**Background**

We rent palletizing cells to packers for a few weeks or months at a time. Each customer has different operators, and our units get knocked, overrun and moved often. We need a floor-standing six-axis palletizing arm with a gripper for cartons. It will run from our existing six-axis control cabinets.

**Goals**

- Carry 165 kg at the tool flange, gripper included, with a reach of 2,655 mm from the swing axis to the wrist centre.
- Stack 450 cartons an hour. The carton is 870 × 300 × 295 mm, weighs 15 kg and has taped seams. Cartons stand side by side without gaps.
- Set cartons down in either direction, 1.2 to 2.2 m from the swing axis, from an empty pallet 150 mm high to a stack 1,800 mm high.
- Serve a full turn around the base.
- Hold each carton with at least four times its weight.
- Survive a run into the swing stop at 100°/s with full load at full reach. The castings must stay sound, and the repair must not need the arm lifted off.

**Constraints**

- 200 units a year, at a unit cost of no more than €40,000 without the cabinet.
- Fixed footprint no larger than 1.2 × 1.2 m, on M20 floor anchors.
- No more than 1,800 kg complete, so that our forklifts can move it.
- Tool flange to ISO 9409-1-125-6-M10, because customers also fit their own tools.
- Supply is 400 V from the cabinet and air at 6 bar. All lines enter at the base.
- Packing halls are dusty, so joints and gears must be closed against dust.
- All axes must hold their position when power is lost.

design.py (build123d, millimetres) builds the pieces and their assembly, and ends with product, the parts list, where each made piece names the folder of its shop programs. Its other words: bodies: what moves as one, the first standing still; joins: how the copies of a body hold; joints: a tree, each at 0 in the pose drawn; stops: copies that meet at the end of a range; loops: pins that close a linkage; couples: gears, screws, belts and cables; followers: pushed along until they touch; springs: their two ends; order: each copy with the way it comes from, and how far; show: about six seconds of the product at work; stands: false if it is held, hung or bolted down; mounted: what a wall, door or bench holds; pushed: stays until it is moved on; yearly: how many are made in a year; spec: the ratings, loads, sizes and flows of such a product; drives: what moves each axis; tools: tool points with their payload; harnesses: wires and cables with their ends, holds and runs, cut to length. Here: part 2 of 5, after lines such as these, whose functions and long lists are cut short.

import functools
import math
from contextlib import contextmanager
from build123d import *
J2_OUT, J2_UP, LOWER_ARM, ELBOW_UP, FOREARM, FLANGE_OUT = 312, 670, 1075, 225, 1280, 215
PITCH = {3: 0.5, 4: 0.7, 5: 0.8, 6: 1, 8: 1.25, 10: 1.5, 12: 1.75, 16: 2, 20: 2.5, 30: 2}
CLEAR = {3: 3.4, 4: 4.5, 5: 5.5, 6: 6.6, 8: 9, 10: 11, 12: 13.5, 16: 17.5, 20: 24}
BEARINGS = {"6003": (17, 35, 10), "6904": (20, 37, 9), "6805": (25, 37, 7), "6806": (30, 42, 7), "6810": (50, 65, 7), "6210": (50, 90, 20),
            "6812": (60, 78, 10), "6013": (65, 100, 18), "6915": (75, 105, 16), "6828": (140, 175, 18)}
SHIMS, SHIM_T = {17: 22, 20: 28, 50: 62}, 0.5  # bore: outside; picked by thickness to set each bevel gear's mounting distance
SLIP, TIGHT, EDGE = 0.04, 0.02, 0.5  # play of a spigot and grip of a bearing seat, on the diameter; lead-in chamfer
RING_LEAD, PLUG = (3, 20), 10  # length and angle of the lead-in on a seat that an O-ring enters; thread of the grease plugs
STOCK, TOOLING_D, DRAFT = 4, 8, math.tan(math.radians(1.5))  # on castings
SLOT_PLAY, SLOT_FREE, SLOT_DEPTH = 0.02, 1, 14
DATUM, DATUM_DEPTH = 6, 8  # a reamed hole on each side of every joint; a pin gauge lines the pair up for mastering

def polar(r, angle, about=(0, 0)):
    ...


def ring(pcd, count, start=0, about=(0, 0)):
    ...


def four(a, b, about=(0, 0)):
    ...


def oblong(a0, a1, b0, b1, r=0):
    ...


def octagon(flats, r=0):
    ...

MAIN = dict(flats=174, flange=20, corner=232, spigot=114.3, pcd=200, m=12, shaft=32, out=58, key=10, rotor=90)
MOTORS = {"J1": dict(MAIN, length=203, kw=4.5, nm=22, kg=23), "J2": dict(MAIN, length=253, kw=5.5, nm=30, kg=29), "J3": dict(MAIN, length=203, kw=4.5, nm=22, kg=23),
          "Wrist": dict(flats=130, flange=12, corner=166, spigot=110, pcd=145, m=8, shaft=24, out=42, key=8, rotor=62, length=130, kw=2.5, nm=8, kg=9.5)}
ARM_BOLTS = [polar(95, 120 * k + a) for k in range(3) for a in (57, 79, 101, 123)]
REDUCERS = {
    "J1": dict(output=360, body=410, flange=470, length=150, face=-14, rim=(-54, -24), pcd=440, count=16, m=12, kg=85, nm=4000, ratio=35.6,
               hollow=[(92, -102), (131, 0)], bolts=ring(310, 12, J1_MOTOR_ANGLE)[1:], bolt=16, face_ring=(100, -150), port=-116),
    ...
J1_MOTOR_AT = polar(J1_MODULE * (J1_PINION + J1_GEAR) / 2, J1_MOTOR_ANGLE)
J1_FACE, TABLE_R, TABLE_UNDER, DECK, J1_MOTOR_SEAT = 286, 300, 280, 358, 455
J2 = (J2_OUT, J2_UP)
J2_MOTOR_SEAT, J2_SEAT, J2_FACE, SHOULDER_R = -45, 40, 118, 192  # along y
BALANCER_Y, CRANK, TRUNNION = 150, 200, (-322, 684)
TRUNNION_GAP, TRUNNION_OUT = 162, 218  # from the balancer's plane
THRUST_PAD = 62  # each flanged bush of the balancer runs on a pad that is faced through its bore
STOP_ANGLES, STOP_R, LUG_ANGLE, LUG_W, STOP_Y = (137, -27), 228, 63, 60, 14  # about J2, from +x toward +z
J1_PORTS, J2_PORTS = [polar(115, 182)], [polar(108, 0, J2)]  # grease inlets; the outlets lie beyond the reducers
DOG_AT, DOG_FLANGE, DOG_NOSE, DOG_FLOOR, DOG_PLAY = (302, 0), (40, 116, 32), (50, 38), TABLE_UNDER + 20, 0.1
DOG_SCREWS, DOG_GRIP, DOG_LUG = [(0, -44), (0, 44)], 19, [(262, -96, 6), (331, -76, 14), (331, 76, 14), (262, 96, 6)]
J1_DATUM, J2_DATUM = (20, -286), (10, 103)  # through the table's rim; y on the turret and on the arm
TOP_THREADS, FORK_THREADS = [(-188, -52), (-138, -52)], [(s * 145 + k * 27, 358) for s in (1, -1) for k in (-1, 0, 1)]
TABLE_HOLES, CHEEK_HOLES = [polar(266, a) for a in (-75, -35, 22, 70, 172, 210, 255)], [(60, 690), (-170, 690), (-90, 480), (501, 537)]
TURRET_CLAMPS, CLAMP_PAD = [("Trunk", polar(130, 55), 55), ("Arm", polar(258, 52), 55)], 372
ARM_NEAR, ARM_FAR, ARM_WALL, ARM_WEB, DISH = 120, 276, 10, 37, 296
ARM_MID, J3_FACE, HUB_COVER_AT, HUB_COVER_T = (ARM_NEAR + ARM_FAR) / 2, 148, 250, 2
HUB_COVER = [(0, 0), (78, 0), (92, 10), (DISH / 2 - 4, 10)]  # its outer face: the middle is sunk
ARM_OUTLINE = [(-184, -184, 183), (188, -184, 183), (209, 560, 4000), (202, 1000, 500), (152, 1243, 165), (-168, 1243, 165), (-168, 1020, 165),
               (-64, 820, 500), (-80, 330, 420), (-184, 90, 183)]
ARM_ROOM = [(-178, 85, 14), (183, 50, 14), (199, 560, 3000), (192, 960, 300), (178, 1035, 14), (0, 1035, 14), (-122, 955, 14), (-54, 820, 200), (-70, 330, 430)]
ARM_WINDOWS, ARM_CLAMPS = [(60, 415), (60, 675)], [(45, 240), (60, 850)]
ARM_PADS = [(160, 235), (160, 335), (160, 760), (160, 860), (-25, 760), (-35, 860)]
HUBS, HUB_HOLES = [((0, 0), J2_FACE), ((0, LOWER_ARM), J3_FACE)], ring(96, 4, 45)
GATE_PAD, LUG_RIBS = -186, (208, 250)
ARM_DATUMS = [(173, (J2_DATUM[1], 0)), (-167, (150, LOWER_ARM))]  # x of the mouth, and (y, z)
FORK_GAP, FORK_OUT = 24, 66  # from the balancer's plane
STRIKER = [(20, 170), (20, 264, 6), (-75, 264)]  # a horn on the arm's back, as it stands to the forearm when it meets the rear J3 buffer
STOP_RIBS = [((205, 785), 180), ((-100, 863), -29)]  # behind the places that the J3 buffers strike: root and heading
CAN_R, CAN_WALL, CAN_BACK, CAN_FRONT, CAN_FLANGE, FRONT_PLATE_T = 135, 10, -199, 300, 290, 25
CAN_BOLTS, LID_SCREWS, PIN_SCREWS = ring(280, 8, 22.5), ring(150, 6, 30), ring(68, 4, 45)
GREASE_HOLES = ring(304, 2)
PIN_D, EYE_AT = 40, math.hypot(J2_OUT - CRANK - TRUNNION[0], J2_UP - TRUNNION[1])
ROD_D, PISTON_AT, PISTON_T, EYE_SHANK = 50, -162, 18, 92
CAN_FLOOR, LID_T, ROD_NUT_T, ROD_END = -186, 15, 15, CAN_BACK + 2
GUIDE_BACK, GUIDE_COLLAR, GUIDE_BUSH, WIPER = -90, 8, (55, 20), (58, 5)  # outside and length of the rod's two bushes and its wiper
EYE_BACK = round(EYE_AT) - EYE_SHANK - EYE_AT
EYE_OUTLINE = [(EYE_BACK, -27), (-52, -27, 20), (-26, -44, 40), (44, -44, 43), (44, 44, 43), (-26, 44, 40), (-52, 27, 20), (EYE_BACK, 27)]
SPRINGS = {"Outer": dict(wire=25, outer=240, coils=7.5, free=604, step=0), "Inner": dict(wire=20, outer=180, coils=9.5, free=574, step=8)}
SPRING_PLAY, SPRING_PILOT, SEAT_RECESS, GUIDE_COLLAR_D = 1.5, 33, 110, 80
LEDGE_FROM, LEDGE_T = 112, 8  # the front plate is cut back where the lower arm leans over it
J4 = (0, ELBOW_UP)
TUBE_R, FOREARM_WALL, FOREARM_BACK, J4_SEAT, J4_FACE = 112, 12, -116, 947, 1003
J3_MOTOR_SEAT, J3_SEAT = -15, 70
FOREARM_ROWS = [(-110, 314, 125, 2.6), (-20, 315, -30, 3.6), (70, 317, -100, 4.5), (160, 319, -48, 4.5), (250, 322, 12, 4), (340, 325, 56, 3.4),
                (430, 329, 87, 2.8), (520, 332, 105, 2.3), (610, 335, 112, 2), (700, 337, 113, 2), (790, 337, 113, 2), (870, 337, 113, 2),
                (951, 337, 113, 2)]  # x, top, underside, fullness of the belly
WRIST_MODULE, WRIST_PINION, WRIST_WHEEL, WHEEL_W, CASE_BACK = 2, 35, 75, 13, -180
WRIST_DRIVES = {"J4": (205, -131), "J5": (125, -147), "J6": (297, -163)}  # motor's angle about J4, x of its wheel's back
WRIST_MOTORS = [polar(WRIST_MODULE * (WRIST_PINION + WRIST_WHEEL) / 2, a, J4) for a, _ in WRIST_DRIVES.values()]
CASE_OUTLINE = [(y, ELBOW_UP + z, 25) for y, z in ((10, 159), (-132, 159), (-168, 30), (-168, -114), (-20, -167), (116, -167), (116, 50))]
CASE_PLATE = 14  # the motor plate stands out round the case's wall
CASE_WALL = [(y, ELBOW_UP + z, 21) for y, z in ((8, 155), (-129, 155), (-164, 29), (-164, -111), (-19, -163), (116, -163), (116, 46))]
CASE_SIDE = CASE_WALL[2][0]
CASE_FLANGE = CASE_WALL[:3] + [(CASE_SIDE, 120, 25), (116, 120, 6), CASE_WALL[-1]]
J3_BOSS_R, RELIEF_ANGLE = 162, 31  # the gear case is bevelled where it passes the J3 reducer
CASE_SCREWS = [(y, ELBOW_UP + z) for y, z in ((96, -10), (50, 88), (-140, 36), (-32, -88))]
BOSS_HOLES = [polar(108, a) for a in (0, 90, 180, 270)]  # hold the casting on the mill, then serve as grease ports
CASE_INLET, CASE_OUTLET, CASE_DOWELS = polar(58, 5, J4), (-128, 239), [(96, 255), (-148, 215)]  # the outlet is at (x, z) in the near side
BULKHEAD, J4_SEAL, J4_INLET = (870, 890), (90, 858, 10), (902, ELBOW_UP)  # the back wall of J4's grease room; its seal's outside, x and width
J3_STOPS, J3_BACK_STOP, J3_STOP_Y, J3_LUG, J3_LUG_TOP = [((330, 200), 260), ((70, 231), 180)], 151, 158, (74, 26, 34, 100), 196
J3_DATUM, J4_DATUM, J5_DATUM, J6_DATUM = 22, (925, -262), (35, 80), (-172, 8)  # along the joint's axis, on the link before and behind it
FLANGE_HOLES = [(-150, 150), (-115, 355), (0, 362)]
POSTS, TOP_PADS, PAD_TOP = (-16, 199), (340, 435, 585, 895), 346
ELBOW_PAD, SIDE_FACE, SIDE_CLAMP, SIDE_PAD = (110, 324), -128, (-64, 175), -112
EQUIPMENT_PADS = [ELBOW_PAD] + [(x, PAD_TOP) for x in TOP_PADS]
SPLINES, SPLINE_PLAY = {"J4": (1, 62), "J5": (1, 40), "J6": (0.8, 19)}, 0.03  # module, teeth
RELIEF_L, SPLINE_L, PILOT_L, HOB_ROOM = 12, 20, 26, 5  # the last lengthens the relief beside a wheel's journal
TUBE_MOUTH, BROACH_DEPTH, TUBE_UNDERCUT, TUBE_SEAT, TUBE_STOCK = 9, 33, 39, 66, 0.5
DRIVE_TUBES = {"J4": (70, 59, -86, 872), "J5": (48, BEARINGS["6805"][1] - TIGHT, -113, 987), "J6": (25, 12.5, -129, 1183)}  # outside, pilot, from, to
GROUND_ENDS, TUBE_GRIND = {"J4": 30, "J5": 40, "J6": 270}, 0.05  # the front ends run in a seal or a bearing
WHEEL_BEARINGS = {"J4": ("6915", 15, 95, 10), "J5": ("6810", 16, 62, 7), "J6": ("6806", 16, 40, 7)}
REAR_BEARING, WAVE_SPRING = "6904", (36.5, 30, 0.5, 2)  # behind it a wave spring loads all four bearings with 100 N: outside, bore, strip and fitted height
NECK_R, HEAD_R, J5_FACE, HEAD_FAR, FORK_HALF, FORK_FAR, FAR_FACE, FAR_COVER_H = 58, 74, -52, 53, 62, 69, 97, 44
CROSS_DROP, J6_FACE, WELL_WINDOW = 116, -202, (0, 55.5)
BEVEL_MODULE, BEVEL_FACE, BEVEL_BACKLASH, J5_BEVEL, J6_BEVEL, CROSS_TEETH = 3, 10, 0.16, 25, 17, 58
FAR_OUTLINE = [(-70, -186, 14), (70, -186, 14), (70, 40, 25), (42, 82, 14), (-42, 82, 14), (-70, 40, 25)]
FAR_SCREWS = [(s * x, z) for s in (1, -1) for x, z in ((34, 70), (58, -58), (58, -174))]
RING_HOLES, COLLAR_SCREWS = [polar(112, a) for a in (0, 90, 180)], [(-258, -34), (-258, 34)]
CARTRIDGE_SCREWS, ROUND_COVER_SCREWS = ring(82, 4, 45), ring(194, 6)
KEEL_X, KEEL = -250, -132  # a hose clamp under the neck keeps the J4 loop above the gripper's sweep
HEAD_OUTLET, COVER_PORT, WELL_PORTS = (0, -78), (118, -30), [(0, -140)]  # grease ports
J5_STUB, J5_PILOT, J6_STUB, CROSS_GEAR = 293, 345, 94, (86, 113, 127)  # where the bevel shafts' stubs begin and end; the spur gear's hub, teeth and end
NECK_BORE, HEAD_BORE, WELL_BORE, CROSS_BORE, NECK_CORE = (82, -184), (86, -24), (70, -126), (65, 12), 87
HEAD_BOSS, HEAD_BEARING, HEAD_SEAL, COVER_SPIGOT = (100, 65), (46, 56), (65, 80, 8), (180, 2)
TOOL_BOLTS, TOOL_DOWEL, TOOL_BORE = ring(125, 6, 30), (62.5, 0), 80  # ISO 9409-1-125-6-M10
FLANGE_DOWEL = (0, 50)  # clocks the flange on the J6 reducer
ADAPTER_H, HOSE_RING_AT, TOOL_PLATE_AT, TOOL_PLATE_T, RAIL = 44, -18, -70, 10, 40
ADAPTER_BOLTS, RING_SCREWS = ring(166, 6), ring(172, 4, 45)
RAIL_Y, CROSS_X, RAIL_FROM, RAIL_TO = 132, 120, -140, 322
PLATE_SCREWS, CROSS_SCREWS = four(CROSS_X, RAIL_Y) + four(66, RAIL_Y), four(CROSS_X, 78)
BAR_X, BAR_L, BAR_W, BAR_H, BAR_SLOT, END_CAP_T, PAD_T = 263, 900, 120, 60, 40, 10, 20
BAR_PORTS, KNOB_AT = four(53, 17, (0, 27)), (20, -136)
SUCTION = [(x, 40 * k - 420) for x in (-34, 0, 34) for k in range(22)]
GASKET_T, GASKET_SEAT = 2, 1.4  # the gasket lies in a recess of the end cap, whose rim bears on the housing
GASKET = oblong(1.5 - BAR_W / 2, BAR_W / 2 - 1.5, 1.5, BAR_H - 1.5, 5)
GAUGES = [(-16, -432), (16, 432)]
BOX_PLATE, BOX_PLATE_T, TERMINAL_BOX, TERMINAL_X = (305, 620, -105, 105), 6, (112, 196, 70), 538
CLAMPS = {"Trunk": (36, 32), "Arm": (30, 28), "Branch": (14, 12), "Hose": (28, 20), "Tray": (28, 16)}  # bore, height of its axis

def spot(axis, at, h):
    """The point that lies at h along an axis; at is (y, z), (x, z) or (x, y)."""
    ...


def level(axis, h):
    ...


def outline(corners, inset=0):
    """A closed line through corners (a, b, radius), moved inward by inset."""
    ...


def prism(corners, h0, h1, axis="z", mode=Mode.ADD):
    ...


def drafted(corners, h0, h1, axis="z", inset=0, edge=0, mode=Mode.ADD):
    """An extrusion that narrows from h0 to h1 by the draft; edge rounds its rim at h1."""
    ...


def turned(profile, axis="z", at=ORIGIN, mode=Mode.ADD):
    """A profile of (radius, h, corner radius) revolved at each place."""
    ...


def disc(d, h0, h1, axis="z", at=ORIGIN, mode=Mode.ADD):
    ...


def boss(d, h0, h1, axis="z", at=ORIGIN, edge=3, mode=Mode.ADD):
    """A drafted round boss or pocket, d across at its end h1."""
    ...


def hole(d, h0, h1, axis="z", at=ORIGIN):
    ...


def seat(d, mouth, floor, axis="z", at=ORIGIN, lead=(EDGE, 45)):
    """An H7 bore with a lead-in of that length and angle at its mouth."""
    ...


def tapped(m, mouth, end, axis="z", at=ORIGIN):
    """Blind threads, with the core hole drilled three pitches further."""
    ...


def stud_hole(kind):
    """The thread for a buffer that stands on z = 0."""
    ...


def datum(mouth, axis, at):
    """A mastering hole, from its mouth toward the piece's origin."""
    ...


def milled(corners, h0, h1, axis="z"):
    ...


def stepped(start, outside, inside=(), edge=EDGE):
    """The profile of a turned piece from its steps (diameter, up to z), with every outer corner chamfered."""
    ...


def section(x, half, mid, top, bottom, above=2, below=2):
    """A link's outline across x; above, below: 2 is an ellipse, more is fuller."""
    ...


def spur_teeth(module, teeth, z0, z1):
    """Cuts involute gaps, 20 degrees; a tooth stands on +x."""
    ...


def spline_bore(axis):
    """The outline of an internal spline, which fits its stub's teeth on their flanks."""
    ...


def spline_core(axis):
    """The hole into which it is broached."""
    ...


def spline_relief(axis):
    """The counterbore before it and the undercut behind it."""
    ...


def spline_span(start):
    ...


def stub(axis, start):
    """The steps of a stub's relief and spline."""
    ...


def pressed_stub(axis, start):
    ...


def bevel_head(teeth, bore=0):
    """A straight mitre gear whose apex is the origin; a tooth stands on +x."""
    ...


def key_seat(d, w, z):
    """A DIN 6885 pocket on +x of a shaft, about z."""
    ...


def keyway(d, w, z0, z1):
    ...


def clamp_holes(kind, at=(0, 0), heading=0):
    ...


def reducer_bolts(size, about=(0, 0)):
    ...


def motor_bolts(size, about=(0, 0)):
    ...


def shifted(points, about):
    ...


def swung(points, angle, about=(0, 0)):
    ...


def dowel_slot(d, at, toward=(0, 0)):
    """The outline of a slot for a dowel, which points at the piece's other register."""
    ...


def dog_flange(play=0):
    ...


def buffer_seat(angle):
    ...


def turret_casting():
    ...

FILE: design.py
def make_turret():
    with BuildPart() as p:
        add(turret_casting())
        # tooling holes
        hole(TOOLING_D, 270, DECK, at=TABLE_HOLES)
        hole(TOOLING_D, -70, 60, "y", CHEEK_HOLES)
        # underside: seats of the J1 reducer, the centre gear's bearing and the seal
        hole(700, TABLE_UNDER - STOCK, TABLE_UNDER)
        seat(REDUCERS["J1"]["output"], TABLE_UNDER, J1_FACE)
        seat(BEARINGS["6828"][1], 321, 338)
        hole(156, 330, 340)
        seat(110, 340, 348)
        tapped(16, J1_FACE, J1_FACE + 34, at=REDUCERS["J1"]["bolts"])
        milled(shifted(dog_flange(), DOG_AT), TABLE_UNDER, DOG_FLOOR)
        tapped(12, DOG_FLOOR, DOG_FLOOR + 24, at=shifted(DOG_SCREWS, DOG_AT))
        # top: J1 motor and pads
        milled(four(91, 91, J1_MOTOR_AT), J1_MOTOR_SEAT, J1_MOTOR_SEAT + STOCK)
        seat(MAIN["spigot"], J1_MOTOR_SEAT, J1_MOTOR_SEAT - 7, at=[J1_MOTOR_AT])
        hole(12, J1_MOTOR_SEAT, J1_MOTOR_SEAT - 20, at=motor_bolts("J1", J1_MOTOR_AT))
        tapped(10, 780, 765, at=TOP_THREADS)
        for place in TURRET_CLAMPS:
            tapped(6, CLAMP_PAD, CLAMP_PAD - 14, at=clamp_holes(*place))
        # J2 reducer and motor
        hole(2 * SHOULDER_R + 4, J2_SEAT, J2_SEAT + STOCK, "y", [J2])
        seat(REDUCERS["Arm"]["body"], J2_SEAT, -15, "y", [J2], RING_LEAD)
        tapped(12, J2_SEAT, J2_SEAT - 26, "y", reducer_bolts("Arm", J2))
        hole(244, J2_MOTOR_SEAT, J2_MOTOR_SEAT - STOCK, "y", [J2])
        seat(MAIN["spigot"], J2_MOTOR_SEAT, -19, "y", [J2])
        hole(12, J2_MOTOR_SEAT, -19, "y", motor_bolts("J2", J2))
        with Locations([buffer_seat(angle) for angle in STOP_ANGLES]):
            stud_hole("Shoulder")
        # mastering holes and grease inlets
        hole(DATUM, TABLE_UNDER, 330, at=[J1_DATUM])
        hole(DATUM, J2_OUT + SHOULDER_R, J2_OUT + 180, "x", [(J2_DATUM[0], J2_UP)])
        hole(PLUG, 320, DECK, at=J1_PORTS)
        hole(PLUG, J2_MOTOR_SEAT, -19, "y", J2_PORTS)
        # trunnion bores and fork-bracket pads
        for s in (1, -1):
            out = BALANCER_Y + s * TRUNNION_OUT
            hole(96, out, out + s * STOCK, "y", [TRUNNION])
            hole(THRUST_PAD + 2, BALANCER_Y, BALANCER_Y + s * TRUNNION_GAP, "y", [TRUNNION])
            seat(PIN_D, out, BALANCER_Y + s * TRUNNION_GAP, "y", [TRUNNION])
            tapped(6, out, out - s * 14, "y", shifted(PIN_SCREWS, TRUNNION))
        milled(oblong(-200, 200, 330, 385), -252, -260, "y")
        tapped(12, -252, -234, "y", FORK_THREADS)
    return p.part


def flanged_pin(length):
    with BuildPart() as p:
        turned(stepped(-10, [(90, 0), (PIN_D - SLIP, length)], edge=1))
        hole(CLEAR[6], -10, 0, at=PIN_SCREWS)
        hole(11, -10, -4, at=PIN_SCREWS)
    return p.part


def make_trunnion_pin():
    return flanged_pin(TRUNNION_OUT - TRUNNION_GAP + 24)


def make_crank_pin():
    return flanged_pin(2 * FORK_OUT - 4)


# ================================================================ lower arm
@functools.cache
def lower_arm_body():
    crank = [(-CRANK - 48, -50, 46), (-120, -105, 0), (-120, 105, 0), (-CRANK - 48, 50, 46)]
    lug = swung(oblong(204, 254, -LUG_W / 2, LUG_W / 2, 8), LUG_ANGLE)
    with BuildPart() as p:
        drafted(ARM_OUTLINE, ARM_MID, ARM_NEAR, "y", edge=12)
        drafted(ARM_OUTLINE, ARM_MID, ARM_FAR, "y", edge=12)
        boss(344, ARM_NEAR + 14, 86, "y", edge=6)
        drafted(crank, ARM_MID, BALANCER_Y - FORK_OUT, "y")
        drafted(crank, ARM_MID, BALANCER_Y + FORK_OUT + STOCK, "y")
        drafted(lug, ARM_NEAR + 5, -14, "y", inset=-3, edge=4)
        loft([level("y", h) * Face(outline(lug, inset)) for h, inset in ((ARM_NEAR + 1, -22), (ARM_NEAR - 12, -10), (ARM_NEAR - 40, -1))], ruled=True)
        for end in (ARM_NEAR, ARM_MID + 12):
            drafted(swung(STRIKER, J3_BACK_STOP, (0, LOWER_ARM)), ARM_MID, end, "y")
        drafted(swung(oblong(175, 225, -28, 28, 8), -50, (0, LOWER_ARM)), ARM_NEAR + 5, ARM_NEAR - 3, "y")
        for s in (1, -1):
            drafted(oblong(-26, 26, GATE_PAD - STOCK, -170, 3), ARM_MID, ARM_MID + s * 25, "y")
        boss(36, ARM_FAR - 5, ARM_FAR + 8, "y", ARM_PADS)
        for x, z in ARM_CLAMPS:
            drafted(oblong(x - 38, x + 38, z - 20, z + 20, 8), ARM_FAR - 5, ARM_FAR + 10 + STOCK, "y")
        for at, face in HUBS:
            floor, top = face + ARM_WEB + STOCK, HUB_COVER_AT + STOCK
            turned([(0, ARM_FAR + 1), (DISH / 2, ARM_FAR + 1), (DISH / 2 - 4, floor, 14), (26, floor, 10), (23, top, 2), (0, top)], "y", [at], Mode.SUBTRACT)
            turned([(0, 70), (147, 70), (144, face - 8, 3), (116, face - 8), (115, face - STOCK), (66, face - STOCK), (64, face + 18, 6), (0, face + 18)], "y", [at], Mode.SUBTRACT)
    return p.part


@functools.cache
def lower_arm_rooms():
    """The hollow of the beam with its two windows, and the slot in which the balancer's eye swings."""
    with BuildPart() as beam:
        drafted(ARM_ROOM, ARM_MID, ARM_NEAR + ARM_WALL, "y", edge=8)
        drafted(ARM_ROOM, ARM_MID, ARM_FAR - ARM_WALL, "y", edge=8)
        hole(DISH + 24, ARM_NEAR, ARM_FAR, "y", [at for at, _ in HUBS])
        for r in LUG_RIBS:  # two ribs carry the stop lug across to the far wall, and a post between them feeds it as it freezes
            milled(swung(oblong(r - 6, r + 6, -55, 55, 5), LUG_ANGLE), ARM_NEAR, ARM_FAR, "y")
        milled(swung(oblong(*LUG_RIBS, -LUG_W / 2, LUG_W / 2), LUG_ANGLE), ARM_NEAR, ARM_FAR, "y")
        for at, angle in STOP_RIBS:
            milled(swung(oblong(-20, 60, -7, 7, 5), angle, at), ARM_NEAR, ARM_FAR, "y")
        for x, z in ARM_WINDOWS:
            drafted(oblong(x - 36, x + 36, z - 75, z + 75, 34), ARM_MID + 20, ARM_FAR + 50, "y")
    with BuildPart() as slot:
        prism(oblong(-CRANK - 110, -CRANK + 50, -150, 150), BALANCER_Y - FORK_GAP - 3, BALANCER_Y + FORK_GAP + 3, "y")
        for s in (1, -1):
            hole(THRUST_PAD, BALANCER_Y + s * (FORK_GAP - STOCK), BALANCER_Y + s * FORK_OUT, "y", [(-CRANK, 0)])
    return beam.part, slot.part


def make_lower_arm():
    with BuildPart() as p:
        add(lower_arm_body())
        add(list(lower_arm_rooms()), mode=Mode.SUBTRACT)
        for at, face in HUBS:
            seat(REDUCERS["Arm"]["output"], face - 8, face, "y", [at])
            hole(CLEAR[16], face, face + ARM_WEB, "y", shifted(ARM_BOLTS, at))
            turned(oblong(78, 112, face + ARM_WEB, face + ARM_WEB + STOCK + 1), "y", [at], Mode.SUBTRACT)
            hole(PLUG, face, ARM_FAR, "y", shifted(HUB_HOLES, at))  # grease outlets
            hole(70, HUB_COVER_AT, ARM_FAR, "y", [at])
            tapped(6, HUB_COVER_AT, HUB_COVER_AT - 12, "y", ring(30, 2, 0, at))
        for mouth, at in ARM_DATUMS:
            datum(mouth, "x", at)
        out = BALANCER_Y + FORK_OUT
        hole(94, out, ARM_FAR + 1, "y", [(-CRANK, 0)])
        hole(THRUST_PAD + 2, BALANCER_Y - FORK_GAP, BALANCER_Y + FORK_GAP, "y", [(-CRANK, 0)])
        seat(PIN_D, out, BALANCER_Y - FORK_OUT, "y", [(-CRANK, 0)])
        tapped(6, out, out - 14, "y", shifted(PIN_SCREWS, (-CRANK, 0)))
        milled(oblong(-50, 50, -200, GATE_PAD), ARM_NEAR, ARM_FAR, "y")
        milled(oblong(-60, 130, 200, 900), ARM_FAR + 10, ARM_FAR + 20, "y")
        tapped(6, ARM_FAR + 10, ARM_FAR - 3, "y", [q for at in ARM_CLAMPS for q in clamp_holes("Arm", at, 90)])
    return p.part


def make_hub_cover():
    with BuildPart() as p:
        turned([(r, h + HUB_COVER_T) for r, h in HUB_COVER] + [(r + slant, h) for (r, h), slant in zip(HUB_COVER, (0, 0.6, 0.6, 0))][::-1])
        hole(CLEAR[6], 0, HUB_COVER_T, at=ring(30, 2))
    return p.part


# ================================================================ balancer
@functools.cache
def can_body():
    with BuildPart() as p:
        turned([(0, CAN_BACK), (95, CAN_BACK), (CAN_R, CAN_BACK + 3, 28), (CAN_R, CAN_FRONT - 20), (0, CAN_FRONT - 20)])
        loft([level("z", z) * Face(outline(octagon(flats, 30))) for z, flats in ((CAN_FRONT - 75, 250), (CAN_FRONT - 45, CAN_FLANGE), (CAN_FRONT + STOCK, CAN_FLANGE))], ruled=True)
        for s in (1, -1):
            drafted(oblong(-CAN_FLANGE / 2 - 5, -CAN_R, CAN_FRONT - 40, CAN_FRONT - 8, 3), 0, s * 22, "x")
            boss(84, s * 100, s * (TRUNNION_GAP - 2 + STOCK), "x")
        # the boss that lies at the bottom of the mould has no riser, so its seat is cast in
        boss(PIN_D, -TRUNNION_GAP - STOCK, 27 - TRUNNION_GAP - STOCK, "x", mode=Mode.SUBTRACT)
    return p.part


@functools.cache
def can_room():
    r = CAN_R - CAN_WALL
    with BuildPart() as p:
        turned([(0, CAN_BACK - 70), (95, CAN_BACK - 67), (95, CAN_BACK), (55, CAN_BACK), (55, CAN_FLOOR), (r, CAN_FLOOR, 15), (r, CAN_FRONT + 86), (0, CAN_FRONT + 90)])
    return p.part


def make_balancer_can():
    with BuildPart() as p:
        add(can_body())
        add(can_room(), mode=Mode.SUBTRACT)
        hole(340, CAN_FRONT, CAN_FRONT + STOCK)
        tapped(12, CAN_FRONT, CAN_FRONT - 24, at=CAN_BOLTS)
        hole(5, -50, 50, at=GREASE_HOLES)
        hole(8, CAN_BACK, CAN_FLOOR, at=LID_SCREWS)
        for s in (1, -1):
            face = s * (TRUNNION_GAP - 2)
            hole(100, face, face + s * STOCK, "x")
            seat(PIN_D + 8, face, face - s * 25, "x")
    return p.part


def make_can_lid():
    """Off the robot the rod's end rests on it with the springs' 13 kN. An M16 screw in the breather's place jacks the rod out until the pins slide"""
    with BuildPart() as p:
        turned(stepped(0, [(190, LID_T)], edge=1.5))
        hole(16, 0, LID_T)
        hole(CLEAR[8], 0, LID_T, at=LID_SCREWS)
        hole(14, LID_T - 8, LID_T, at=LID_SCREWS)
    return p.part


def make_front_plate():
    with BuildPart() as p:
        prism(octagon(CAN_FLANGE, 30), 0, FRONT_PLATE_T)
        seat(70, 0, FRONT_PLATE_T)
        milled(oblong(-110, 110, LEDGE_FROM, CAN_FLANGE), LEDGE_T, FRONT_PLATE_T)
        hole(CLEAR[12], 0, FRONT_PLATE_T, at=CAN_BOLTS)
    return p.part


def make_rod_guide():
    """A steel sleeve, pressed into the front plate from inside. Both bushes lie behind the press seat, so it can't close them on the rod"""
    d, length = GUIDE_BUSH
    with BuildPart() as p:
        turned(stepped(GUIDE_BACK, [(66, -GUIDE_COLLAR), (GUIDE_COLLAR_D, 0), (70 + 3 * TIGHT, FRONT_PLATE_T)],
                       [(d, GUIDE_BACK + length), (ROD_D + 2, -GUIDE_COLLAR - length), (d, -GUIDE_COLLAR), (d + 1.5, FRONT_PLATE_T - WIPER[1]),
                        (WIPER[0], FRONT_PLATE_T)]))
    return p.part


def make_balancer_rod():
    shoulder, back = round(EYE_AT) - EYE_SHANK, PISTON_AT - PISTON_T
    with BuildPart() as p:
        turned(stepped(ROD_END, [(30, back), (27, back + 5), (32 - SLIP, PISTON_AT), (ROD_D - 0.08, shoulder), (27, shoulder + 5), (30, shoulder + 40)], edge=1))
    return p.part


def spring_steps():
    """The two steps that centre the springs by their bores."""
    outer, inner = (s["outer"] - 2 * s["wire"] - SPRING_PLAY for s in SPRINGS.values())
    return [(outer, SPRINGS["Inner"]["step"]), (inner, SPRING_PILOT)]


def make_piston():
    """Carries both springs on their whole end coils"""
    with BuildPart() as p:
        turned(stepped(-PISTON_T, [(SPRINGS["Outer"]["outer"] - 2, 0), *spring_steps()], [(32, 0), (ROD_D + 2, 8), (SEAT_RECESS, SPRING_PILOT)], 1))
    return p.part


def make_spring_seat():
    """Lies against the front plate, round the rod guide's collar, and centres the springs' front ends"""
    with BuildPart() as p:
        turned(stepped(0, spring_steps(), [(GUIDE_COLLAR_D + 0.2, GUIDE_COLLAR + 4), (SEAT_RECESS, SPRING_PILOT)], 1))
    return p.part


def make_rod_eye():
    with BuildPart() as p:
        prism(EYE_OUTLINE, 2 - FORK_GAP, FORK_GAP - 2)
        seat(PIN_D + 8, FORK_GAP - 2, 0)
        seat(PIN_D + 8, 2 - FORK_GAP, 0)
        tapped(30, EYE_BACK, EYE_BACK + 44, "x")
    return p.part


def fitted_length(step):
    return CAN_FRONT - PISTON_AT - 2 * step


def spring(wire, outer, step, **_):
    with BuildPart() as p:
        turned(oblong(outer / 2 - wire, outer / 2, 0, fitted_length(step)))
    return p.part


def make_outer_spring():
    return spring(**SPRINGS["Outer"])


def make_inner_spring():
    return spring(**SPRINGS["Inner"])


# ================================================================ forearm
def forearm_loft(wall=0, rows=FOREARM_ROWS):
    return Solid.make_loft([section(x, TUBE_R - wall, ELBOW_UP, top - wall, z + 1.2 * wall, below=n) for x, top, z, n in rows])


def j3_lug(at, angle):
    width, t, web, length = J3_LUG
    half = [(STOCK, width / 2, 4), (-t, width / 2, 6), (-t, web / 2, 8), (-length, web / 2, 10)]
    return swung(half + [(x, -y, r) for x, y, r in half[::-1]], angle, at)


def j3_buffer_seat(at, angle):
    return Plane(spot("y", at, J3_STOP_Y), z_dir=spot("y", polar(1, angle), 0))


@functools.cache
def forearm_body():
    with BuildPart() as p:
        add(forearm_loft())
        panel = [level("y", y) * Face(outline(oblong(-30 - out, x, 128 - out, 252 + out, 8))) for y, x, out in ((-60, 440, 2), (SIDE_FACE, 292, 0))]
        loft(panel, ruled=True)  # the side panel runs out into the tube
        drafted(oblong(-42, 32, 225, 266, 4), -40, SIDE_FACE + 8, "y")
        # recesses of the J3 motor and the J3 reducer's flange, with the J3 boss between them
        drafted([(-260, 116), (130, 116, 95), (130, -50, 95), (60, -200), (-260, -200)], -140, J3_MOTOR_SEAT + 1, "y", mode=Mode.SUBTRACT)
        prism(CASE_FLANGE, FOREARM_BACK - STOCK, FOREARM_BACK + 18, "x")
        boss(330, 130, J3_SEAT - 1, "y", edge=0, mode=Mode.SUBTRACT)
        turned([(0, J3_MOTOR_SEAT - STOCK), (146, J3_MOTOR_SEAT - STOCK, 6), (J3_BOSS_R + 1, 0), (J3_BOSS_R - 0.5, J3_SEAT + STOCK), (0, J3_SEAT + STOCK)], "y")
        hole(20, FOREARM_BACK - STOCK, FOREARM_BACK + 6, "x", FLANGE_HOLES)
        boss(40, 305, 352, at=[(x, 0) for x in POSTS], edge=5)
        for stop in J3_STOPS:
            drafted(j3_lug(*stop), 40, J3_LUG_TOP, "y", inset=-STOCK, edge=3)
        drafted(oblong(FOREARM_BACK + 10, -20, SIDE_CLAMP[1] - 16, SIDE_CLAMP[1] + 16, 4), -40, SIDE_PAD - STOCK, "y")
        for x, top in EQUIPMENT_PADS:
            for s in (1, -1):
                drafted(oblong(x - 17, x + 17, 300, top + STOCK, 4), 0, s * 36, "y")
    return p.part


@functools.cache
def forearm_rooms():
    """The hollow for the drive tubes, with a bulkhead behind the J4 reducer, and the well of the J3 reducer"""
    with BuildPart() as tube:
        add(forearm_loft(FOREARM_WALL, FOREARM_ROWS[1:-1]))
        prism(oblong(-84, 84, 140, 262, 24), -78, 30, "x")
        hole(312, -150, 150, "y")
        hole(364, J3_SEAT - 34, 150, "y")
        boss(20, 290, 340, at=[(x, 0) for x in POSTS], edge=5)  # the two posts on top are cored out
        # a ring rib under the front stop lug, and a thick wall under the rear one
        (front, _), (rear, _) = J3_STOPS
        with BuildPart(mode=Mode.SUBTRACT):
            prism(oblong(-130, 130, 0, 350), front[0], front[0] + 18, "x")
            hole(130, front[0], front[0] + 18, "x", [J4])
        drafted(shifted(oblong(-20, 130, -60, 50, 12), rear), 120, 86, "y", edge=8, mode=Mode.SUBTRACT)
        boss(124, BULKHEAD[1], J4_SEAL[1] - 6, "x", [J4], mode=Mode.SUBTRACT)
        turned([(0, -202), (40, -200), (40, -85), (54, -78), (54, 40), (40, 60), (40, BULKHEAD[1]), (91, BULKHEAD[1], 4), (91, 1040), (0, 1044)], "x", [J4])
    with BuildPart() as well:
        turned([(0, -40), (54, -40), (53, 0), (53.5, 10), (134, 10, 4), (136, 90), (0, 90)], "y")
    return tube.part, well.part

def make_forearm():
    with BuildPart() as p:
        add(forearm_body())
        add(list(forearm_rooms()), mode=Mode.SUBTRACT)
        # J3 reducer and motor
        hole(328, J3_SEAT, J3_SEAT + STOCK + 1, "y")
        seat(REDUCERS["Arm"]["body"], J3_SEAT, 15, "y", lead=RING_LEAD)
        tapped(12, J3_SEAT, J3_SEAT - 26, "y", reducer_bolts("Arm"))
        milled([(*q, 12) for q in four(91, 91)], J3_MOTOR_SEAT, J3_MOTOR_SEAT - STOCK - 1, "y")
        seat(MAIN["spigot"], J3_MOTOR_SEAT, 11, "y")
        hole(12, J3_MOTOR_SEAT, 11, "y", motor_bolts("J3"))
        # rear face with the J4 wheel's bearing, front face with the J4 reducer
        milled(oblong(-190, 130, 118, 410), FOREARM_BACK, -200, "x")
        for d, start, end in wheel_seats("J4"):
            seat(d, FOREARM_BACK + start, FOREARM_BACK + end, "x", [J4])
        tapped(10, FOREARM_BACK, FOREARM_BACK + 22, "x", CASE_SCREWS)
        hole(10, FOREARM_BACK, FOREARM_BACK + 12, "x", CASE_DOWELS)
        hole(TOOLING_D, FOREARM_BACK, FOREARM_BACK + 18, "x", FLANGE_HOLES)  # tooling holes
        hole(PLUG, -30, 11, "y", BOSS_HOLES)
        hole(240, J4_SEAT, J4_SEAT + 10, "x", [J4])
        seat(REDUCERS["J4"]["body"], J4_SEAT, J4_SEAT - 35, "x", [J4], RING_LEAD)
        tapped(8, J4_SEAT, J4_SEAT - 18, "x", reducer_bolts("J4", J4))
        seat(BEARINGS["6013"][1], BULKHEAD[1], BULKHEAD[0] + 1, "x", [J4])
        seat(J4_SEAL[0], BULKHEAD[0] + 1, J4_SEAL[1], "x", [J4])
        hole(PLUG, TUBE_R + 1, 85, "y", [J4_INLET])
        # seats of the J3 buffers, and mastering holes
        for at, angle in J3_STOPS:
            milled(swung(oblong(0, 20, -J3_LUG[0], J3_LUG[0]), angle, at), 2 * J3_STOP_Y - J3_LUG_TOP, J3_LUG_TOP, "y")
        with Locations([j3_buffer_seat(*stop) for stop in J3_STOPS]):
            stud_hole("Elbow")
        datum(-J3_BOSS_R - 1, "x", (J3_DATUM, 0))
        hole(DATUM, TUBE_R + 1, TUBE_R - DATUM_DEPTH, "y", [(J4_DATUM[0], ELBOW_UP)])
        # equipment pads
        for x, top in EQUIPMENT_PADS:
            milled(four(22, 45, (x, 0)), top, top + 10)
            tapped(6, top, top - 12, at=[(x, y) for y in (-22, 22)])
        milled(oblong(SIDE_CLAMP[0] - 33, SIDE_CLAMP[0] + 33, 140, 210, 10), SIDE_PAD, SIDE_PAD - 10, "y")
        tapped(6, SIDE_PAD, SIDE_PAD + 12, "y", clamp_holes("Trunk", SIDE_CLAMP, 90))
    return p.part


def make_gear_case():
    inner, (_, outer, width) = CASE_BACK + CASE_PLATE, BEARINGS[REAR_BEARING]
    with BuildPart() as p:
        prism(CASE_OUTLINE, CASE_BACK, inner, "x")
        prism(CASE_WALL, inner, FOREARM_BACK, "x")
        hole(WHEEL_D + 8, inner, FOREARM_BACK, "x", [J4])
        milled(swung(oblong(100, J3_BOSS_R + 3, -90, 90), 180 - RELIEF_ANGLE), -200, 200, "y")
        for at, (_, x) in zip(WRIST_MOTORS, WRIST_DRIVES.values()):
            hole(80, CASE_BACK, x + WHEEL_W + 2, "x", [at])
            hole(42, CASE_BACK, CASE_BACK + MOTORS["Wrist"]["out"] + 2, "x", [at])
        seat(MOTORS["Wrist"]["spigot"], CASE_BACK, CASE_BACK + 7, "x", WRIST_MOTORS)
        seat(outer, inner, inner - width - WAVE_SPRING[3], "x", [J4])
        tapped(8, CASE_BACK, CASE_BACK + 17, "x", [q for at in WRIST_MOTORS for q in motor_bolts("Wrist", at)])
        hole(CLEAR[10], CASE_BACK, FOREARM_BACK, "x", CASE_SCREWS)
        hole(18, CASE_BACK, CASE_BACK + 20, "x", CASE_SCREWS)
        hole(10, FOREARM_BACK, FOREARM_BACK - 14, "x", CASE_DOWELS[:1])
        milled(dowel_slot(10, *CASE_DOWELS[::-1]), FOREARM_BACK, FOREARM_BACK - SLOT_DEPTH, "x")
        hole(PLUG, CASE_BACK, inner, "x", [CASE_INLET])
        hole(PLUG, CASE_SIDE, CASE_SIDE + 14, "y", [CASE_OUTLET])
        hole(PLUG - PITCH[PLUG], CASE_SIDE, -70, "y", [CASE_OUTLET])
    return p.part


def wrist_pinion(axis):
    """z = 0 is the motor's flange face; shrunk on the keyed shaft"""
    m, z = MOTORS["Wrist"], WRIST_DRIVES[axis][1] - CASE_BACK
    start, end = 10, max(m["out"], z + WHEEL_W)
    steps = [(38, z), (WRIST_MODULE * (WRIST_PINION + 2), z + WHEEL_W), (38, end)]
    with BuildPart() as p:
        turned(stepped(start, [s for s, z0 in zip(steps, (start, z, z + WHEEL_W)) if s[1] > z0], [(m["shaft"] - TIGHT, end)]))
        spur_teeth(WRIST_MODULE, WRIST_PINION, z, z + WHEEL_W)
        keyway(m["shaft"], m["key"], start, end)
    return p.part


def make_j4_pinion():
    return wrist_pinion("J4")


def make_j5_pinion():
    return wrist_pinion("J5")


def make_j6_pinion():
    return wrist_pinion("J6")


WHEEL_D = WRIST_MODULE * (WRIST_WHEEL + 2)


def wheel_seats(axis):
    """The bores round a wheel's bearing and seal, in the piece ahead of it: diameter, and depths from and to."""
    size, _, d, width = WHEEL_BEARINGS[axis]
    _, outer, deep = BEARINGS[size]
    return [(outer, 0, deep), (d, deep, deep + 1 + width)]


def wheel_seal(axis):
    size, _, d, width = WHEEL_BEARINGS[axis]
    return BEARINGS[size][0], d, width


def wheel_journal(axis):
    """The steps of a wheel's bearing seat and of its seal's land, at whose end the tube begins."""
    size, shoulder, *_ = WHEEL_BEARINGS[axis]
    bore, _, width = BEARINGS[size]
    return [(bore + TIGHT / 2, shoulder + width), (bore - SLIP, DRIVE_TUBES[axis][2] - WRIST_DRIVES[axis][1])]


def wheel_stub(axis):
    return wheel_journal(axis)[1][1] + HOB_ROOM


def wrist_wheel(axis, shoulder, start=0, behind=(), inside=()):
    (land, end), root = wheel_journal(axis)[1], wheel_stub(axis)
    with BuildPart() as p:
        turned(stepped(start, [*behind, (WHEEL_D, WHEEL_W), (shoulder, WHEEL_BEARINGS[axis][1]), *wheel_journal(axis), *pressed_stub(axis, root)],
                       [(d, z or spline_span(root)[1] + PILOT_L) for d, z in inside]))
        turned([(land / 2, end - 2.5), (land / 2, end), (land / 2 - 1, end)], mode=Mode.SUBTRACT)  # leads the seal's lip on
        spur_teeth(WRIST_MODULE, WRIST_WHEEL, 0, WHEEL_W)
        (d, z), (tip, _) = stub(axis, root)
        turned(oblong(d / 2 - 1, tip / 2, z, z + 1))  # a square edge beside the relief
        spur_teeth(*SPLINES[axis], *spline_span(root))
    return p.part


def make_j4_wheel():
    return wrist_wheel("J4", 82, inside=[*[(d, z) for d, _, z in wheel_seats("J5")], (53, None)])


def make_j5_wheel():
    return wrist_wheel("J5", 54, inside=[*[(d, z) for d, _, z in wheel_seats("J6")], (33, 20), (28, None)])


def make_j6_wheel():
    return wrist_wheel("J6", 34, -12, [(BEARINGS[REAR_BEARING][0] + TIGHT / 2, -3), (25, 0)])


def tube_ends(axis):
    """Of each end: its face, the way in, and where its counterbore, teeth, undercut and seat end."""
    _, _, x0, x1 = DRIVE_TUBES[axis]
    return [(end, inward, *[end + inward * (room + z) for z in (TUBE_MOUTH, BROACH_DEPTH, TUBE_UNDERCUT, TUBE_SEAT)]) for end, inward, room in ((x0, 1, HOB_ROOM), (x1, -1, 0))]


def drive_tube(axis):
    d, pilot, x0, x1 = DRIVE_TUBES[axis]
    with BuildPart() as p:
        turned(stepped(x0, [(d, x1 - GROUND_ENDS[axis]), (d - TUBE_GRIND, x1)], [(tube_bore(axis), x1)]))
        for end, _, mouth, teeth, undercut, floor in tube_ends(axis):
            seat(spline_relief(axis), end, mouth)
            hole(spline_core(axis), mouth, teeth)
            hole(spline_relief(axis), teeth, undercut)
            hole(pilot, undercut, floor)
            milled(spline_bore(axis), end, teeth)
    return p.part


def tube_bore(axis):
    return math.ceil(DRIVE_TUBES[axis][1] - 2 * TUBE_STOCK)


def make_j4_tube():
    return drive_tube("J4")


def make_j5_tube():
    return drive_tube("J5")


def make_j6_tube():
    return drive_tube("J6")


# ================================================================ wrist
WRIST_BACK = J4_FACE - FOREARM


@functools.cache
def wrist_body_body():
    with BuildPart() as p:
        turned([(0, WRIST_BACK - 8), (97, WRIST_BACK - 8), (97, -239, 3), (NECK_R + 1, -237, 8), (NECK_R + 0.5, -222), (0, -222)], "x")
        add(Solid.make_loft([section(x, w, 0, NECK_R, -NECK_R, n, n) for x, w, n in ((-230, NECK_R, 2), (-180, 57, 2), (-130, 51, 2.3), (-80, 50, 2.4), (-30, 50, 2.4))]))
        turned([(0, J5_FACE - STOCK), (HEAD_R - 1.5, J5_FACE - STOCK), (HEAD_R, 0), (HEAD_R - 1.5, HEAD_FAR, 4), (0, HEAD_FAR)], "y")
        boss(HEAD_BOSS[0], HEAD_FAR - 1, HEAD_BOSS[1] + STOCK, "y", edge=0)
        drafted(oblong(WRIST_BACK + 3, -243, -48, 48, 4), -60, -100 - STOCK, "y")
        for s in (1, -1):
            drafted(oblong(KEEL_X - 29, KEEL_X + 29, KEEL - STOCK, -50, 4), 0, s * 14, "y")
    return p.part


@functools.cache
def wrist_body_room():
    with BuildPart() as p:
        turned([(0, -100), (39, -100), (39, HEAD_BORE[1] - 3), (42, HEAD_BORE[1]), (41.5, 37, 3), (34, 37), (33, 100), (0, 100)], "y")
        narrow = NECK_BORE[0] / 2 - 3
        turned([(0, WRIST_BACK - 60), (narrow, WRIST_BACK - 60), (narrow, NECK_BORE[1] - 7), (NECK_CORE / 2, NECK_BORE[1], 3), (NECK_CORE / 2, -33, 3), (33, -22), (0, -22)], "x")
    return p.part


def make_wrist_body():
    with BuildPart() as p:
        add(wrist_body_body())
        add(wrist_body_room(), mode=Mode.SUBTRACT)
        hole(220, WRIST_BACK - 4, WRIST_BACK - 12, "x")
        seat(REDUCERS["J4"]["output"], WRIST_BACK - 4, WRIST_BACK, "x")
        seat(BEARINGS["6210"][1], WRIST_BACK, -200, "x")
        hole(NECK_BORE[0], -200, NECK_BORE[1], "x")
        tapped(10, WRIST_BACK, WRIST_BACK + 24, "x", REDUCERS["J4"]["bolts"])
        hole(160, J5_FACE, J5_FACE - STOCK, "y")
        seat(90, J5_FACE, J5_FACE + 6, "y")
        hole(HEAD_BORE[0], J5_FACE, HEAD_BORE[1], "y")
        tapped(10, J5_FACE, J5_FACE + 20, "y", REDUCERS["J5"]["bolts"])
        hole(160, HEAD_BOSS[1], HEAD_BOSS[1] + STOCK, "y")
        seat(HEAD_SEAL[1], HEAD_BOSS[1], HEAD_BOSS[1] - HEAD_SEAL[2], "y")
        seat(BEARINGS["6812"][1], HEAD_BOSS[1] - HEAD_SEAL[2], HEAD_BEARING[0], "y")
        milled(oblong(WRIST_BACK - 4, -235, -58, 58), -100, -110, "y")
        tapped(6, -100, -88, "y", COLLAR_SCREWS)
        hole(PLUG, 35, HEAD_R, "x")
        milled(four(40, 30, (KEEL_X, 0)), KEEL, KEEL - 10)
        tapped(6, KEEL, KEEL + 13, at=clamp_holes("Tray", (KEEL_X, 0), 90))
        datum(97, "y", (J4_DATUM[1], 0))
        datum(HEAD_R, "z", (0, J5_DATUM[0]))
    return p.part


def make_j5_bevel_pinion():
    """Hollow: the J6 pinion runs in its front end"""
    with BuildPart() as p:
        back = bevel_head(J5_BEVEL, 35 - TIGHT / 2)
        turned(stepped(back, [(58, 200 - SHIM_T), (50 + TIGHT, 274), (47, 278), (50, 290), *stub("J5", J5_STUB), (DRIVE_TUBES["J5"][1] - SLIP, J5_PILOT)],
                       [(35 - TIGHT / 2, 86), (28, J5_PILOT)], 0))
        chamfer(p.edges().group_by(Axis.Z)[-1], EDGE)
        spur_teeth(*SPLINES["J5"], *spline_span(J5_STUB))
    return p.part


def make_j5_bevel_wheel():
    with BuildPart() as p:
        turned(stepped(bevel_head(J5_BEVEL), [(34, 52 - SHIM_T), (20 + TIGHT, 96)], edge=0))
        chamfer(p.edges().group_by(Axis.Z)[-1], EDGE)
        key_seat(20, 6, 74)
    return p.part


def make_j6_bevel_shaft():
    """Three alike: the J6 pinion and the two cross shafts"""
    with BuildPart() as p:
        turned(stepped(bevel_head(J6_BEVEL), [(22, 38 - SHIM_T), (17 + TIGHT / 2, 86), (17 - SLIP, J6_STUB), *stub("J6", J6_STUB)], edge=0))
        chamfer(p.edges().group_by(Axis.Z)[-1], 1.5)
        spur_teeth(*SPLINES["J6"], *spline_span(J6_STUB))
        tapped(6, 126, 114)
    return p.part


def make_j6_bevel_wheel():
    with BuildPart() as p:
        turned(stepped(bevel_head(J6_BEVEL), [(30, 36 - SHIM_T), (20 + TIGHT, 74)], edge=0))
        chamfer(p.edges().group_by(Axis.Z)[-1], EDGE)
        key_seat(20, 6, 56)
    return p.part


def make_cross_gear():
    hub, teeth, end = CROSS_GEAR
    with BuildPart() as p:
        turned(stepped(hub, [(22, hub + 2), (30, teeth), (WRIST_MODULE * (CROSS_TEETH + 2), end)], [(17, J6_STUB + RELIEF_L), (spline_core("J6"), end)]))
        spur_teeth(WRIST_MODULE, CROSS_TEETH, teeth, end)
        milled(spline_bore("J6"), J6_STUB, end)
    return p.part


def make_cartridge():
    """Carries a cross shaft; the upper one's nose is also the far journal of J5, and the land of its lip seal"""
    land, shoulder = (CROSS_BORE[0] - SLIP) / 2, HEAD_BEARING[1]
    with BuildPart() as p:
        turned(stepped(38, [(60 + TIGHT, shoulder), (2 * land, FAR_FACE), (96, FAR_FACE + 7)], [(35 - TIGHT / 2, 48), (30, 76), (35 - TIGHT / 2, FAR_FACE + 7)]))
        turned([(land, shoulder + 2.5), (land, shoulder), (land - 1, shoulder)], mode=Mode.SUBTRACT)  # leads the lip on
        hole(CLEAR[6], FAR_FACE, FAR_FACE + 7, at=CARTRIDGE_SCREWS)
    return p.part


def spacer(d, bore, length):
    with BuildPart() as p:
        turned(stepped(0, [(d, length)], [(bore, length)], 0.3))
    return p.part


def make_pinion_inner_spacer():
    return spacer(60, 50.2, 37)


def make_pinion_outer_spacer():
    return spacer(89.8, 80, 37)


def make_shaft_inner_spacer():
    return spacer(22, 17.2, 28)


def make_shaft_outer_spacer():
    return spacer(34.8, 30, 28)


@functools.cache
def swing_housing_casting():
    seat_z, near = J6_FACE - REDUCERS["J6"]["rim"][0], J5_FACE + REDUCERS["J5"]["rim"][1]
    with BuildPart() as p:
        turned([(0, seat_z - STOCK), (96, seat_z - STOCK), (96, -134, 3), (105, -128, 5), (105, -100, 20), (70, -76), (0, -76)])
        milled(four(150, 250), FAR_FACE - 2, 150, "y")
        milled(four(150, 250), near - STOCK + 1, -150, "y")
        turned([(0, near - STOCK), (122, near - STOCK), (122, -FORK_HALF, 6), (0, -FORK_HALF)], "y")
        prism(FAR_OUTLINE, FORK_FAR, FAR_FACE + STOCK, "y")
        # room for the wrist body through 125 degrees each way
        hole(2 * HEAD_R + 6, -FORK_HALF, FORK_FAR, "y")
        milled([(0, 0), polar(200, -35), (200, 50), (-200, 50), polar(200, 215)], -FORK_HALF, FORK_FAR, "y")
        for angle in (-35, 215):
            extrude(Face(Wire.make_circle(NECK_R + 2.5, Plane((0, 0, 0), (0, 1, 0), spot("y", polar(1, angle), 0)))), 220, mode=Mode.SUBTRACT)
        hole(192, near - STOCK, J5_FACE, "y")  # well of the J5 reducer
        hole(59, 0, 110, "y")
        add(swing_housing_room(), mode=Mode.SUBTRACT)
    return p.part


@functools.cache
def swing_housing_room():
    """The well of the J6 reducer and the lower bevel pair"""
    with BuildPart() as p:
        turned([(0, -215), (74, -215), (74, -152, 3), (29, -152), (29, -CROSS_DROP), (0, -CROSS_DROP)])
        disc(59, -31, 125, "y", [(0, -CROSS_DROP)])
    return p.part


def make_swing_housing():
    seat_z, near = J6_FACE - REDUCERS["J6"]["rim"][0], J5_FACE + REDUCERS["J5"]["rim"][1]
    with BuildPart() as p:
        add(swing_housing_casting())
        milled(four(150, 250), near, -150, "y")
        seat(REDUCERS["J5"]["body"], near, J5_FACE + 2, "y")
        tapped(8, near, near + 18, "y", reducer_bolts("J5"))
        hole(TOOLING_D, near, -FORK_HALF, "y", RING_HOLES)  # tooling holes
        milled(four(150, 150), seat_z, -200)
        seat(REDUCERS["J6"]["body"], seat_z, -149, lead=RING_LEAD)
        hole(WELL_BORE[0], -149, WELL_BORE[1])
        hole(44, -149, -140, at=[WELL_WINDOW])  # takes away the foil between this well and the lower cartridge's bore
        tapped(6, seat_z, seat_z + 15, at=reducer_bolts("J6"))
        milled(four(150, 250), FAR_FACE, 150, "y")
        for at in ((0, 0), (0, -CROSS_DROP)):
            seat(CROSS_BORE[0], FAR_FACE, CROSS_BORE[1], "y", [at])
            tapped(6, FAR_FACE, FAR_FACE - 12, "y", shifted(CARTRIDGE_SCREWS, at))
        tapped(6, FAR_FACE, FAR_FACE - 12, "y", FAR_SCREWS)
        hole(PLUG, near, near + 14, "y", WELL_PORTS)
        hole(PLUG - PITCH[PLUG], near, -20, "y", WELL_PORTS)
        datum(FAR_OUTLINE[3][1], "z", (0, J5_DATUM[1]))
        datum(-96, "x", (0, J6_DATUM[0]))
    return p.part


def make_gear_cover():
    top = FAR_FACE + FAR_COVER_H
    with BuildPart() as p:
        prism(FAR_OUTLINE, FAR_FACE, top, "y")
        chamfer(p.faces().sort_by(Axis.Y)[-1].edges(), 4)
        hole(126, FAR_FACE, top - 4, "y", [(0, 0), (0, -CROSS_DROP)])
        hole(CLEAR[6], FAR_FACE, top, "y", FAR_SCREWS)
        hole(11, FAR_FACE + 35, top, "y", FAR_SCREWS)
        hole(PLUG, -70, 70, "x", [COVER_PORT])
    return p.part


def make_round_cover():
    with BuildPart() as p:
        spigot, length = (COVER_SPIGOT[0] - SLIP) / 2, COVER_SPIGOT[1]
        turned([(87, -length), (spigot - EDGE, -length), (spigot, EDGE - length), (spigot, 0), (104, 0), (104, 13), (100, 17), (0, 17), (0, 15), (16, 15), (16, 11), (87, 11)])
        hole(CLEAR[4], 0, 17, at=ROUND_COVER_SCREWS)
        hole(7.5, 9, 17, at=ROUND_COVER_SCREWS)
        hole(PLUG, 0, 17, at=[HEAD_OUTLET])
    return p.part


def make_tool_flange():
    """z = 0 is the tool's face, to ISO 9409-1-125-6-M10."""
    t = FLANGE_OUT + J6_FACE
    with BuildPart() as p:
        turned(stepped(0, [(160, t + 3)], [(TOOL_BORE, t), (REDUCERS["J6"]["output"], t + 3)]))
        hole(CLEAR[8], 0, t, at=REDUCERS["J6"]["bolts"])
        hole(14, 0, 8.5, at=REDUCERS["J6"]["bolts"])
        hole(10, 0, t + 3, at=TOOL_BOLTS)
        hole(10, 0, t + 3, at=[TOOL_DOWEL])
        milled(dowel_slot(6, FLANGE_DOWEL), 0, t)
        datum(-80, "x", (0, J6_DATUM[1]))
    return p.part


# ================================================================ tool
def make_upper_adapter():
    with BuildPart() as p:
        turned(stepped(-ADAPTER_H, [(196, HOSE_RING_AT), (150, 0), (TOOL_BORE - SLIP, 5)], [(80, -ADAPTER_H + 6), (40, 5)]))
        hole(CLEAR[10], -ADAPTER_H, 0, at=TOOL_BOLTS)
        hole(18, -ADAPTER_H, -18, at=TOOL_BOLTS)
        hole(10, -ADAPTER_H, -SLOT_DEPTH, at=[TOOL_DOWEL])
        milled(dowel_slot(10, TOOL_DOWEL), 0, -SLOT_DEPTH)
        hole(10, -ADAPTER_H, HOSE_RING_AT, at=ADAPTER_BOLTS)
        tapped(6, HOSE_RING_AT, HOSE_RING_AT - 13, at=RING_SCREWS)
    return p.part


def make_lower_adapter():
    with BuildPart() as p:
        turned(stepped(TOOL_PLATE_AT, [(200, -ADAPTER_H), (80 - SLIP, -ADAPTER_H + 5)], [(40, -ADAPTER_H + 5)], 1.5))
        hole(CLEAR[10], TOOL_PLATE_AT, -ADAPTER_H, at=ADAPTER_BOLTS)
        milled(dowel_slot(10, TOOL_DOWEL), -ADAPTER_H, -ADAPTER_H - SLOT_DEPTH)
    return p.part


HOSE_ROD, HOSE_ROD_SCREWS, HOSE_END, RING_EARS = (180, 382), [(0, 195), (0, 225)], (77, 340), (198, 18)
EAR_SCREWS = [polar(128, angle) for angle in RING_EARS]


def make_hose_ring():
    with BuildPart() as p:
        prism([(-116, -116, 115), (116, -116, 115), (116, 40, 115), (22, 238, 8), (-22, 238, 8), (-116, 40, 115)], 0, 6)
        for angle in RING_EARS:
            prism(swung(oblong(100, 140, -14, 14, 6), angle), 0, 6)
        hole(151, 0, 6)
        hole(CLEAR[6], 0, 6, at=RING_SCREWS + HOSE_ROD_SCREWS)
        hole(6, 0, 6, at=EAR_SCREWS)
    return p.part


def make_hose_rod():
    with BuildPart() as p:
        disc(20, *HOSE_ROD, "y")
        milled(oblong(-11, 11, 179, 240), -8, -11)
        hole(6, -10, 10, at=HOSE_ROD_SCREWS)
        hole(CLEAR[6], -10, 10, at=[(0, HOSE_END[1])])
    return p.part


def make_hose_block():
    """Slides on the rod, and is screwed across it; the last hose clamp sits on its side."""
    side = HOSE_END[0] - CLAMPS["Hose"][1]
    with BuildPart() as p:
        prism([(-20, -20, 12), (side, -20), (side, 20), (-20, 20, 12)], -29, 29, "y")
        hole(20.2, -29, 29, "y")
        hole(CLEAR[6], 0, 20)
        hole(6, -20, 0)
        tapped(6, side, side - 14, "x", clamp_holes("Hose", heading=90))
    return p.part


def make_tool_plate():
    with BuildPart() as p:
        prism([(*q, 3) for q in four(CROSS_X + RAIL / 2, RAIL_Y + RAIL / 2)], 0, TOOL_PLATE_T)
        hole(CLEAR[10], 0, TOOL_PLATE_T, at=ADAPTER_BOLTS)
        hole(CLEAR[8], 0, TOOL_PLATE_T, at=PLATE_SCREWS + CROSS_SCREWS)
        hole(8, 0, TOOL_PLATE_T, at=[KNOB_AT])
        hole(40, 0, TOOL_PLATE_T)  # reaches the J6 grease outlet
    return p.part


T_SLOT = [(1, -4.1), (1, 4.1), (-4, 4.1), (-4, 9), (-7, 9), (-12.5, 4.5), (-12.5, -4.5), (-7, -9), (-4, -9), (-4, -4.1)]  # slot 8, open to +x


def rail(length):
    with BuildPart() as p:
        prism([(*q, 4) for q in four(RAIL / 2, RAIL / 2)], 0, length)
        for angle in range(0, 360, 90):
            milled(swung(shifted(T_SLOT, (RAIL / 2, 0)), angle), 0, length)
        hole(6.8, 0, length)
    return p.part


def make_long_rail():
    return rail(RAIL_TO - RAIL_FROM)


def make_cross_rail():
    return rail(2 * RAIL_Y - RAIL)


BAR_ROOM = [(47, 4, 1), (47, 16, 1), (56, 16, 1), (56, 38, 1), (47, 38, 1), (47, 43.5, 1), (27, 43.5, 1), (27, 52, 1)]
BAR_ROOM += [(-x, z, r) for x, z, r in BAR_ROOM[::-1]]


def make_gripper_housing():
    half = BAR_L / 2
    with BuildPart() as p:
        prism(oblong(-BAR_W / 2, BAR_W / 2, 0, BAR_H, 3), -half, half, "y")
        milled(BAR_ROOM, -half, half, "y")
        for x in (-BAR_SLOT, BAR_SLOT):
            milled(swung(T_SLOT, 90, (x, BAR_H)), -half, half, "y")
        for s in (1, -1):
            tapped(5, s * half, s * (half - 13), "y", BAR_PORTS)
        hole(1.5, 0, 4, at=SUCTION)  # restrictors
        hole(10, BAR_H - 8, BAR_H, at=GAUGES)
    return p.part


def make_gripper_insert():
    """Fills the dead volume: three vacuum channels below, the exhaust passage in the middle"""
    channels = [q for x in (-34, 0, 34) for q in ((x - 6, 4.2), (x - 6, 9, 2), (x + 6, 9, 2), (x + 6, 4.2))]
    with BuildPart() as p:
        prism([(-46.7, 4.2, 2), *channels, (46.7, 4.2, 2), (46.7, 43.2, 2), (14, 43.2), (10, 47), (-10, 47), (-14, 43.2), (-46.7, 43.2, 2)], -BAR_L / 2, BAR_L / 2 - 150, "y")
        hole(20, -BAR_L / 2, BAR_L / 2, "y", [(0, 27)])
        for s in (1, -1):
            milled(oblong(s * 19, s * 42, 15.5, 38.5, 3), -BAR_L / 2, BAR_L / 2, "y")
    return p.part


def make_end_cap():
    with BuildPart() as p:
        prism(oblong(-BAR_W / 2, BAR_W / 2, 0, BAR_H, 3), 0, END_CAP_T)
        hole(CLEAR[5], 0, END_CAP_T, at=BAR_PORTS)
        hole(9.5, END_CAP_T - 5, END_CAP_T, at=BAR_PORTS)
        hole(30, 0, END_CAP_T, at=[(0, 27)])
        milled(GASKET, 0, GASKET_SEAT)
    return p.part


def make_end_gasket():
    with BuildPart() as p:
        prism(GASKET, 0, GASKET_T)
        hole(CLEAR[5], 0, GASKET_T, at=BAR_PORTS)
        hole(30, 0, GASKET_T, at=[(0, 27)])
    return p.part


def make_foam_pad():
    with BuildPart() as p:
        prism(four(BAR_W / 2, BAR_L / 2), 0, PAD_T)
        hole(20, 0, PAD_T, at=SUCTION)
    return p.part


# ================================================================ on the forearm
BOX_SCREWS = four(TERMINAL_BOX[0] / 2 - 8.5, TERMINAL_BOX[1] / 2 - 8.5)
BOX_CABLES, BOARD_Y = (-14, 14), -30
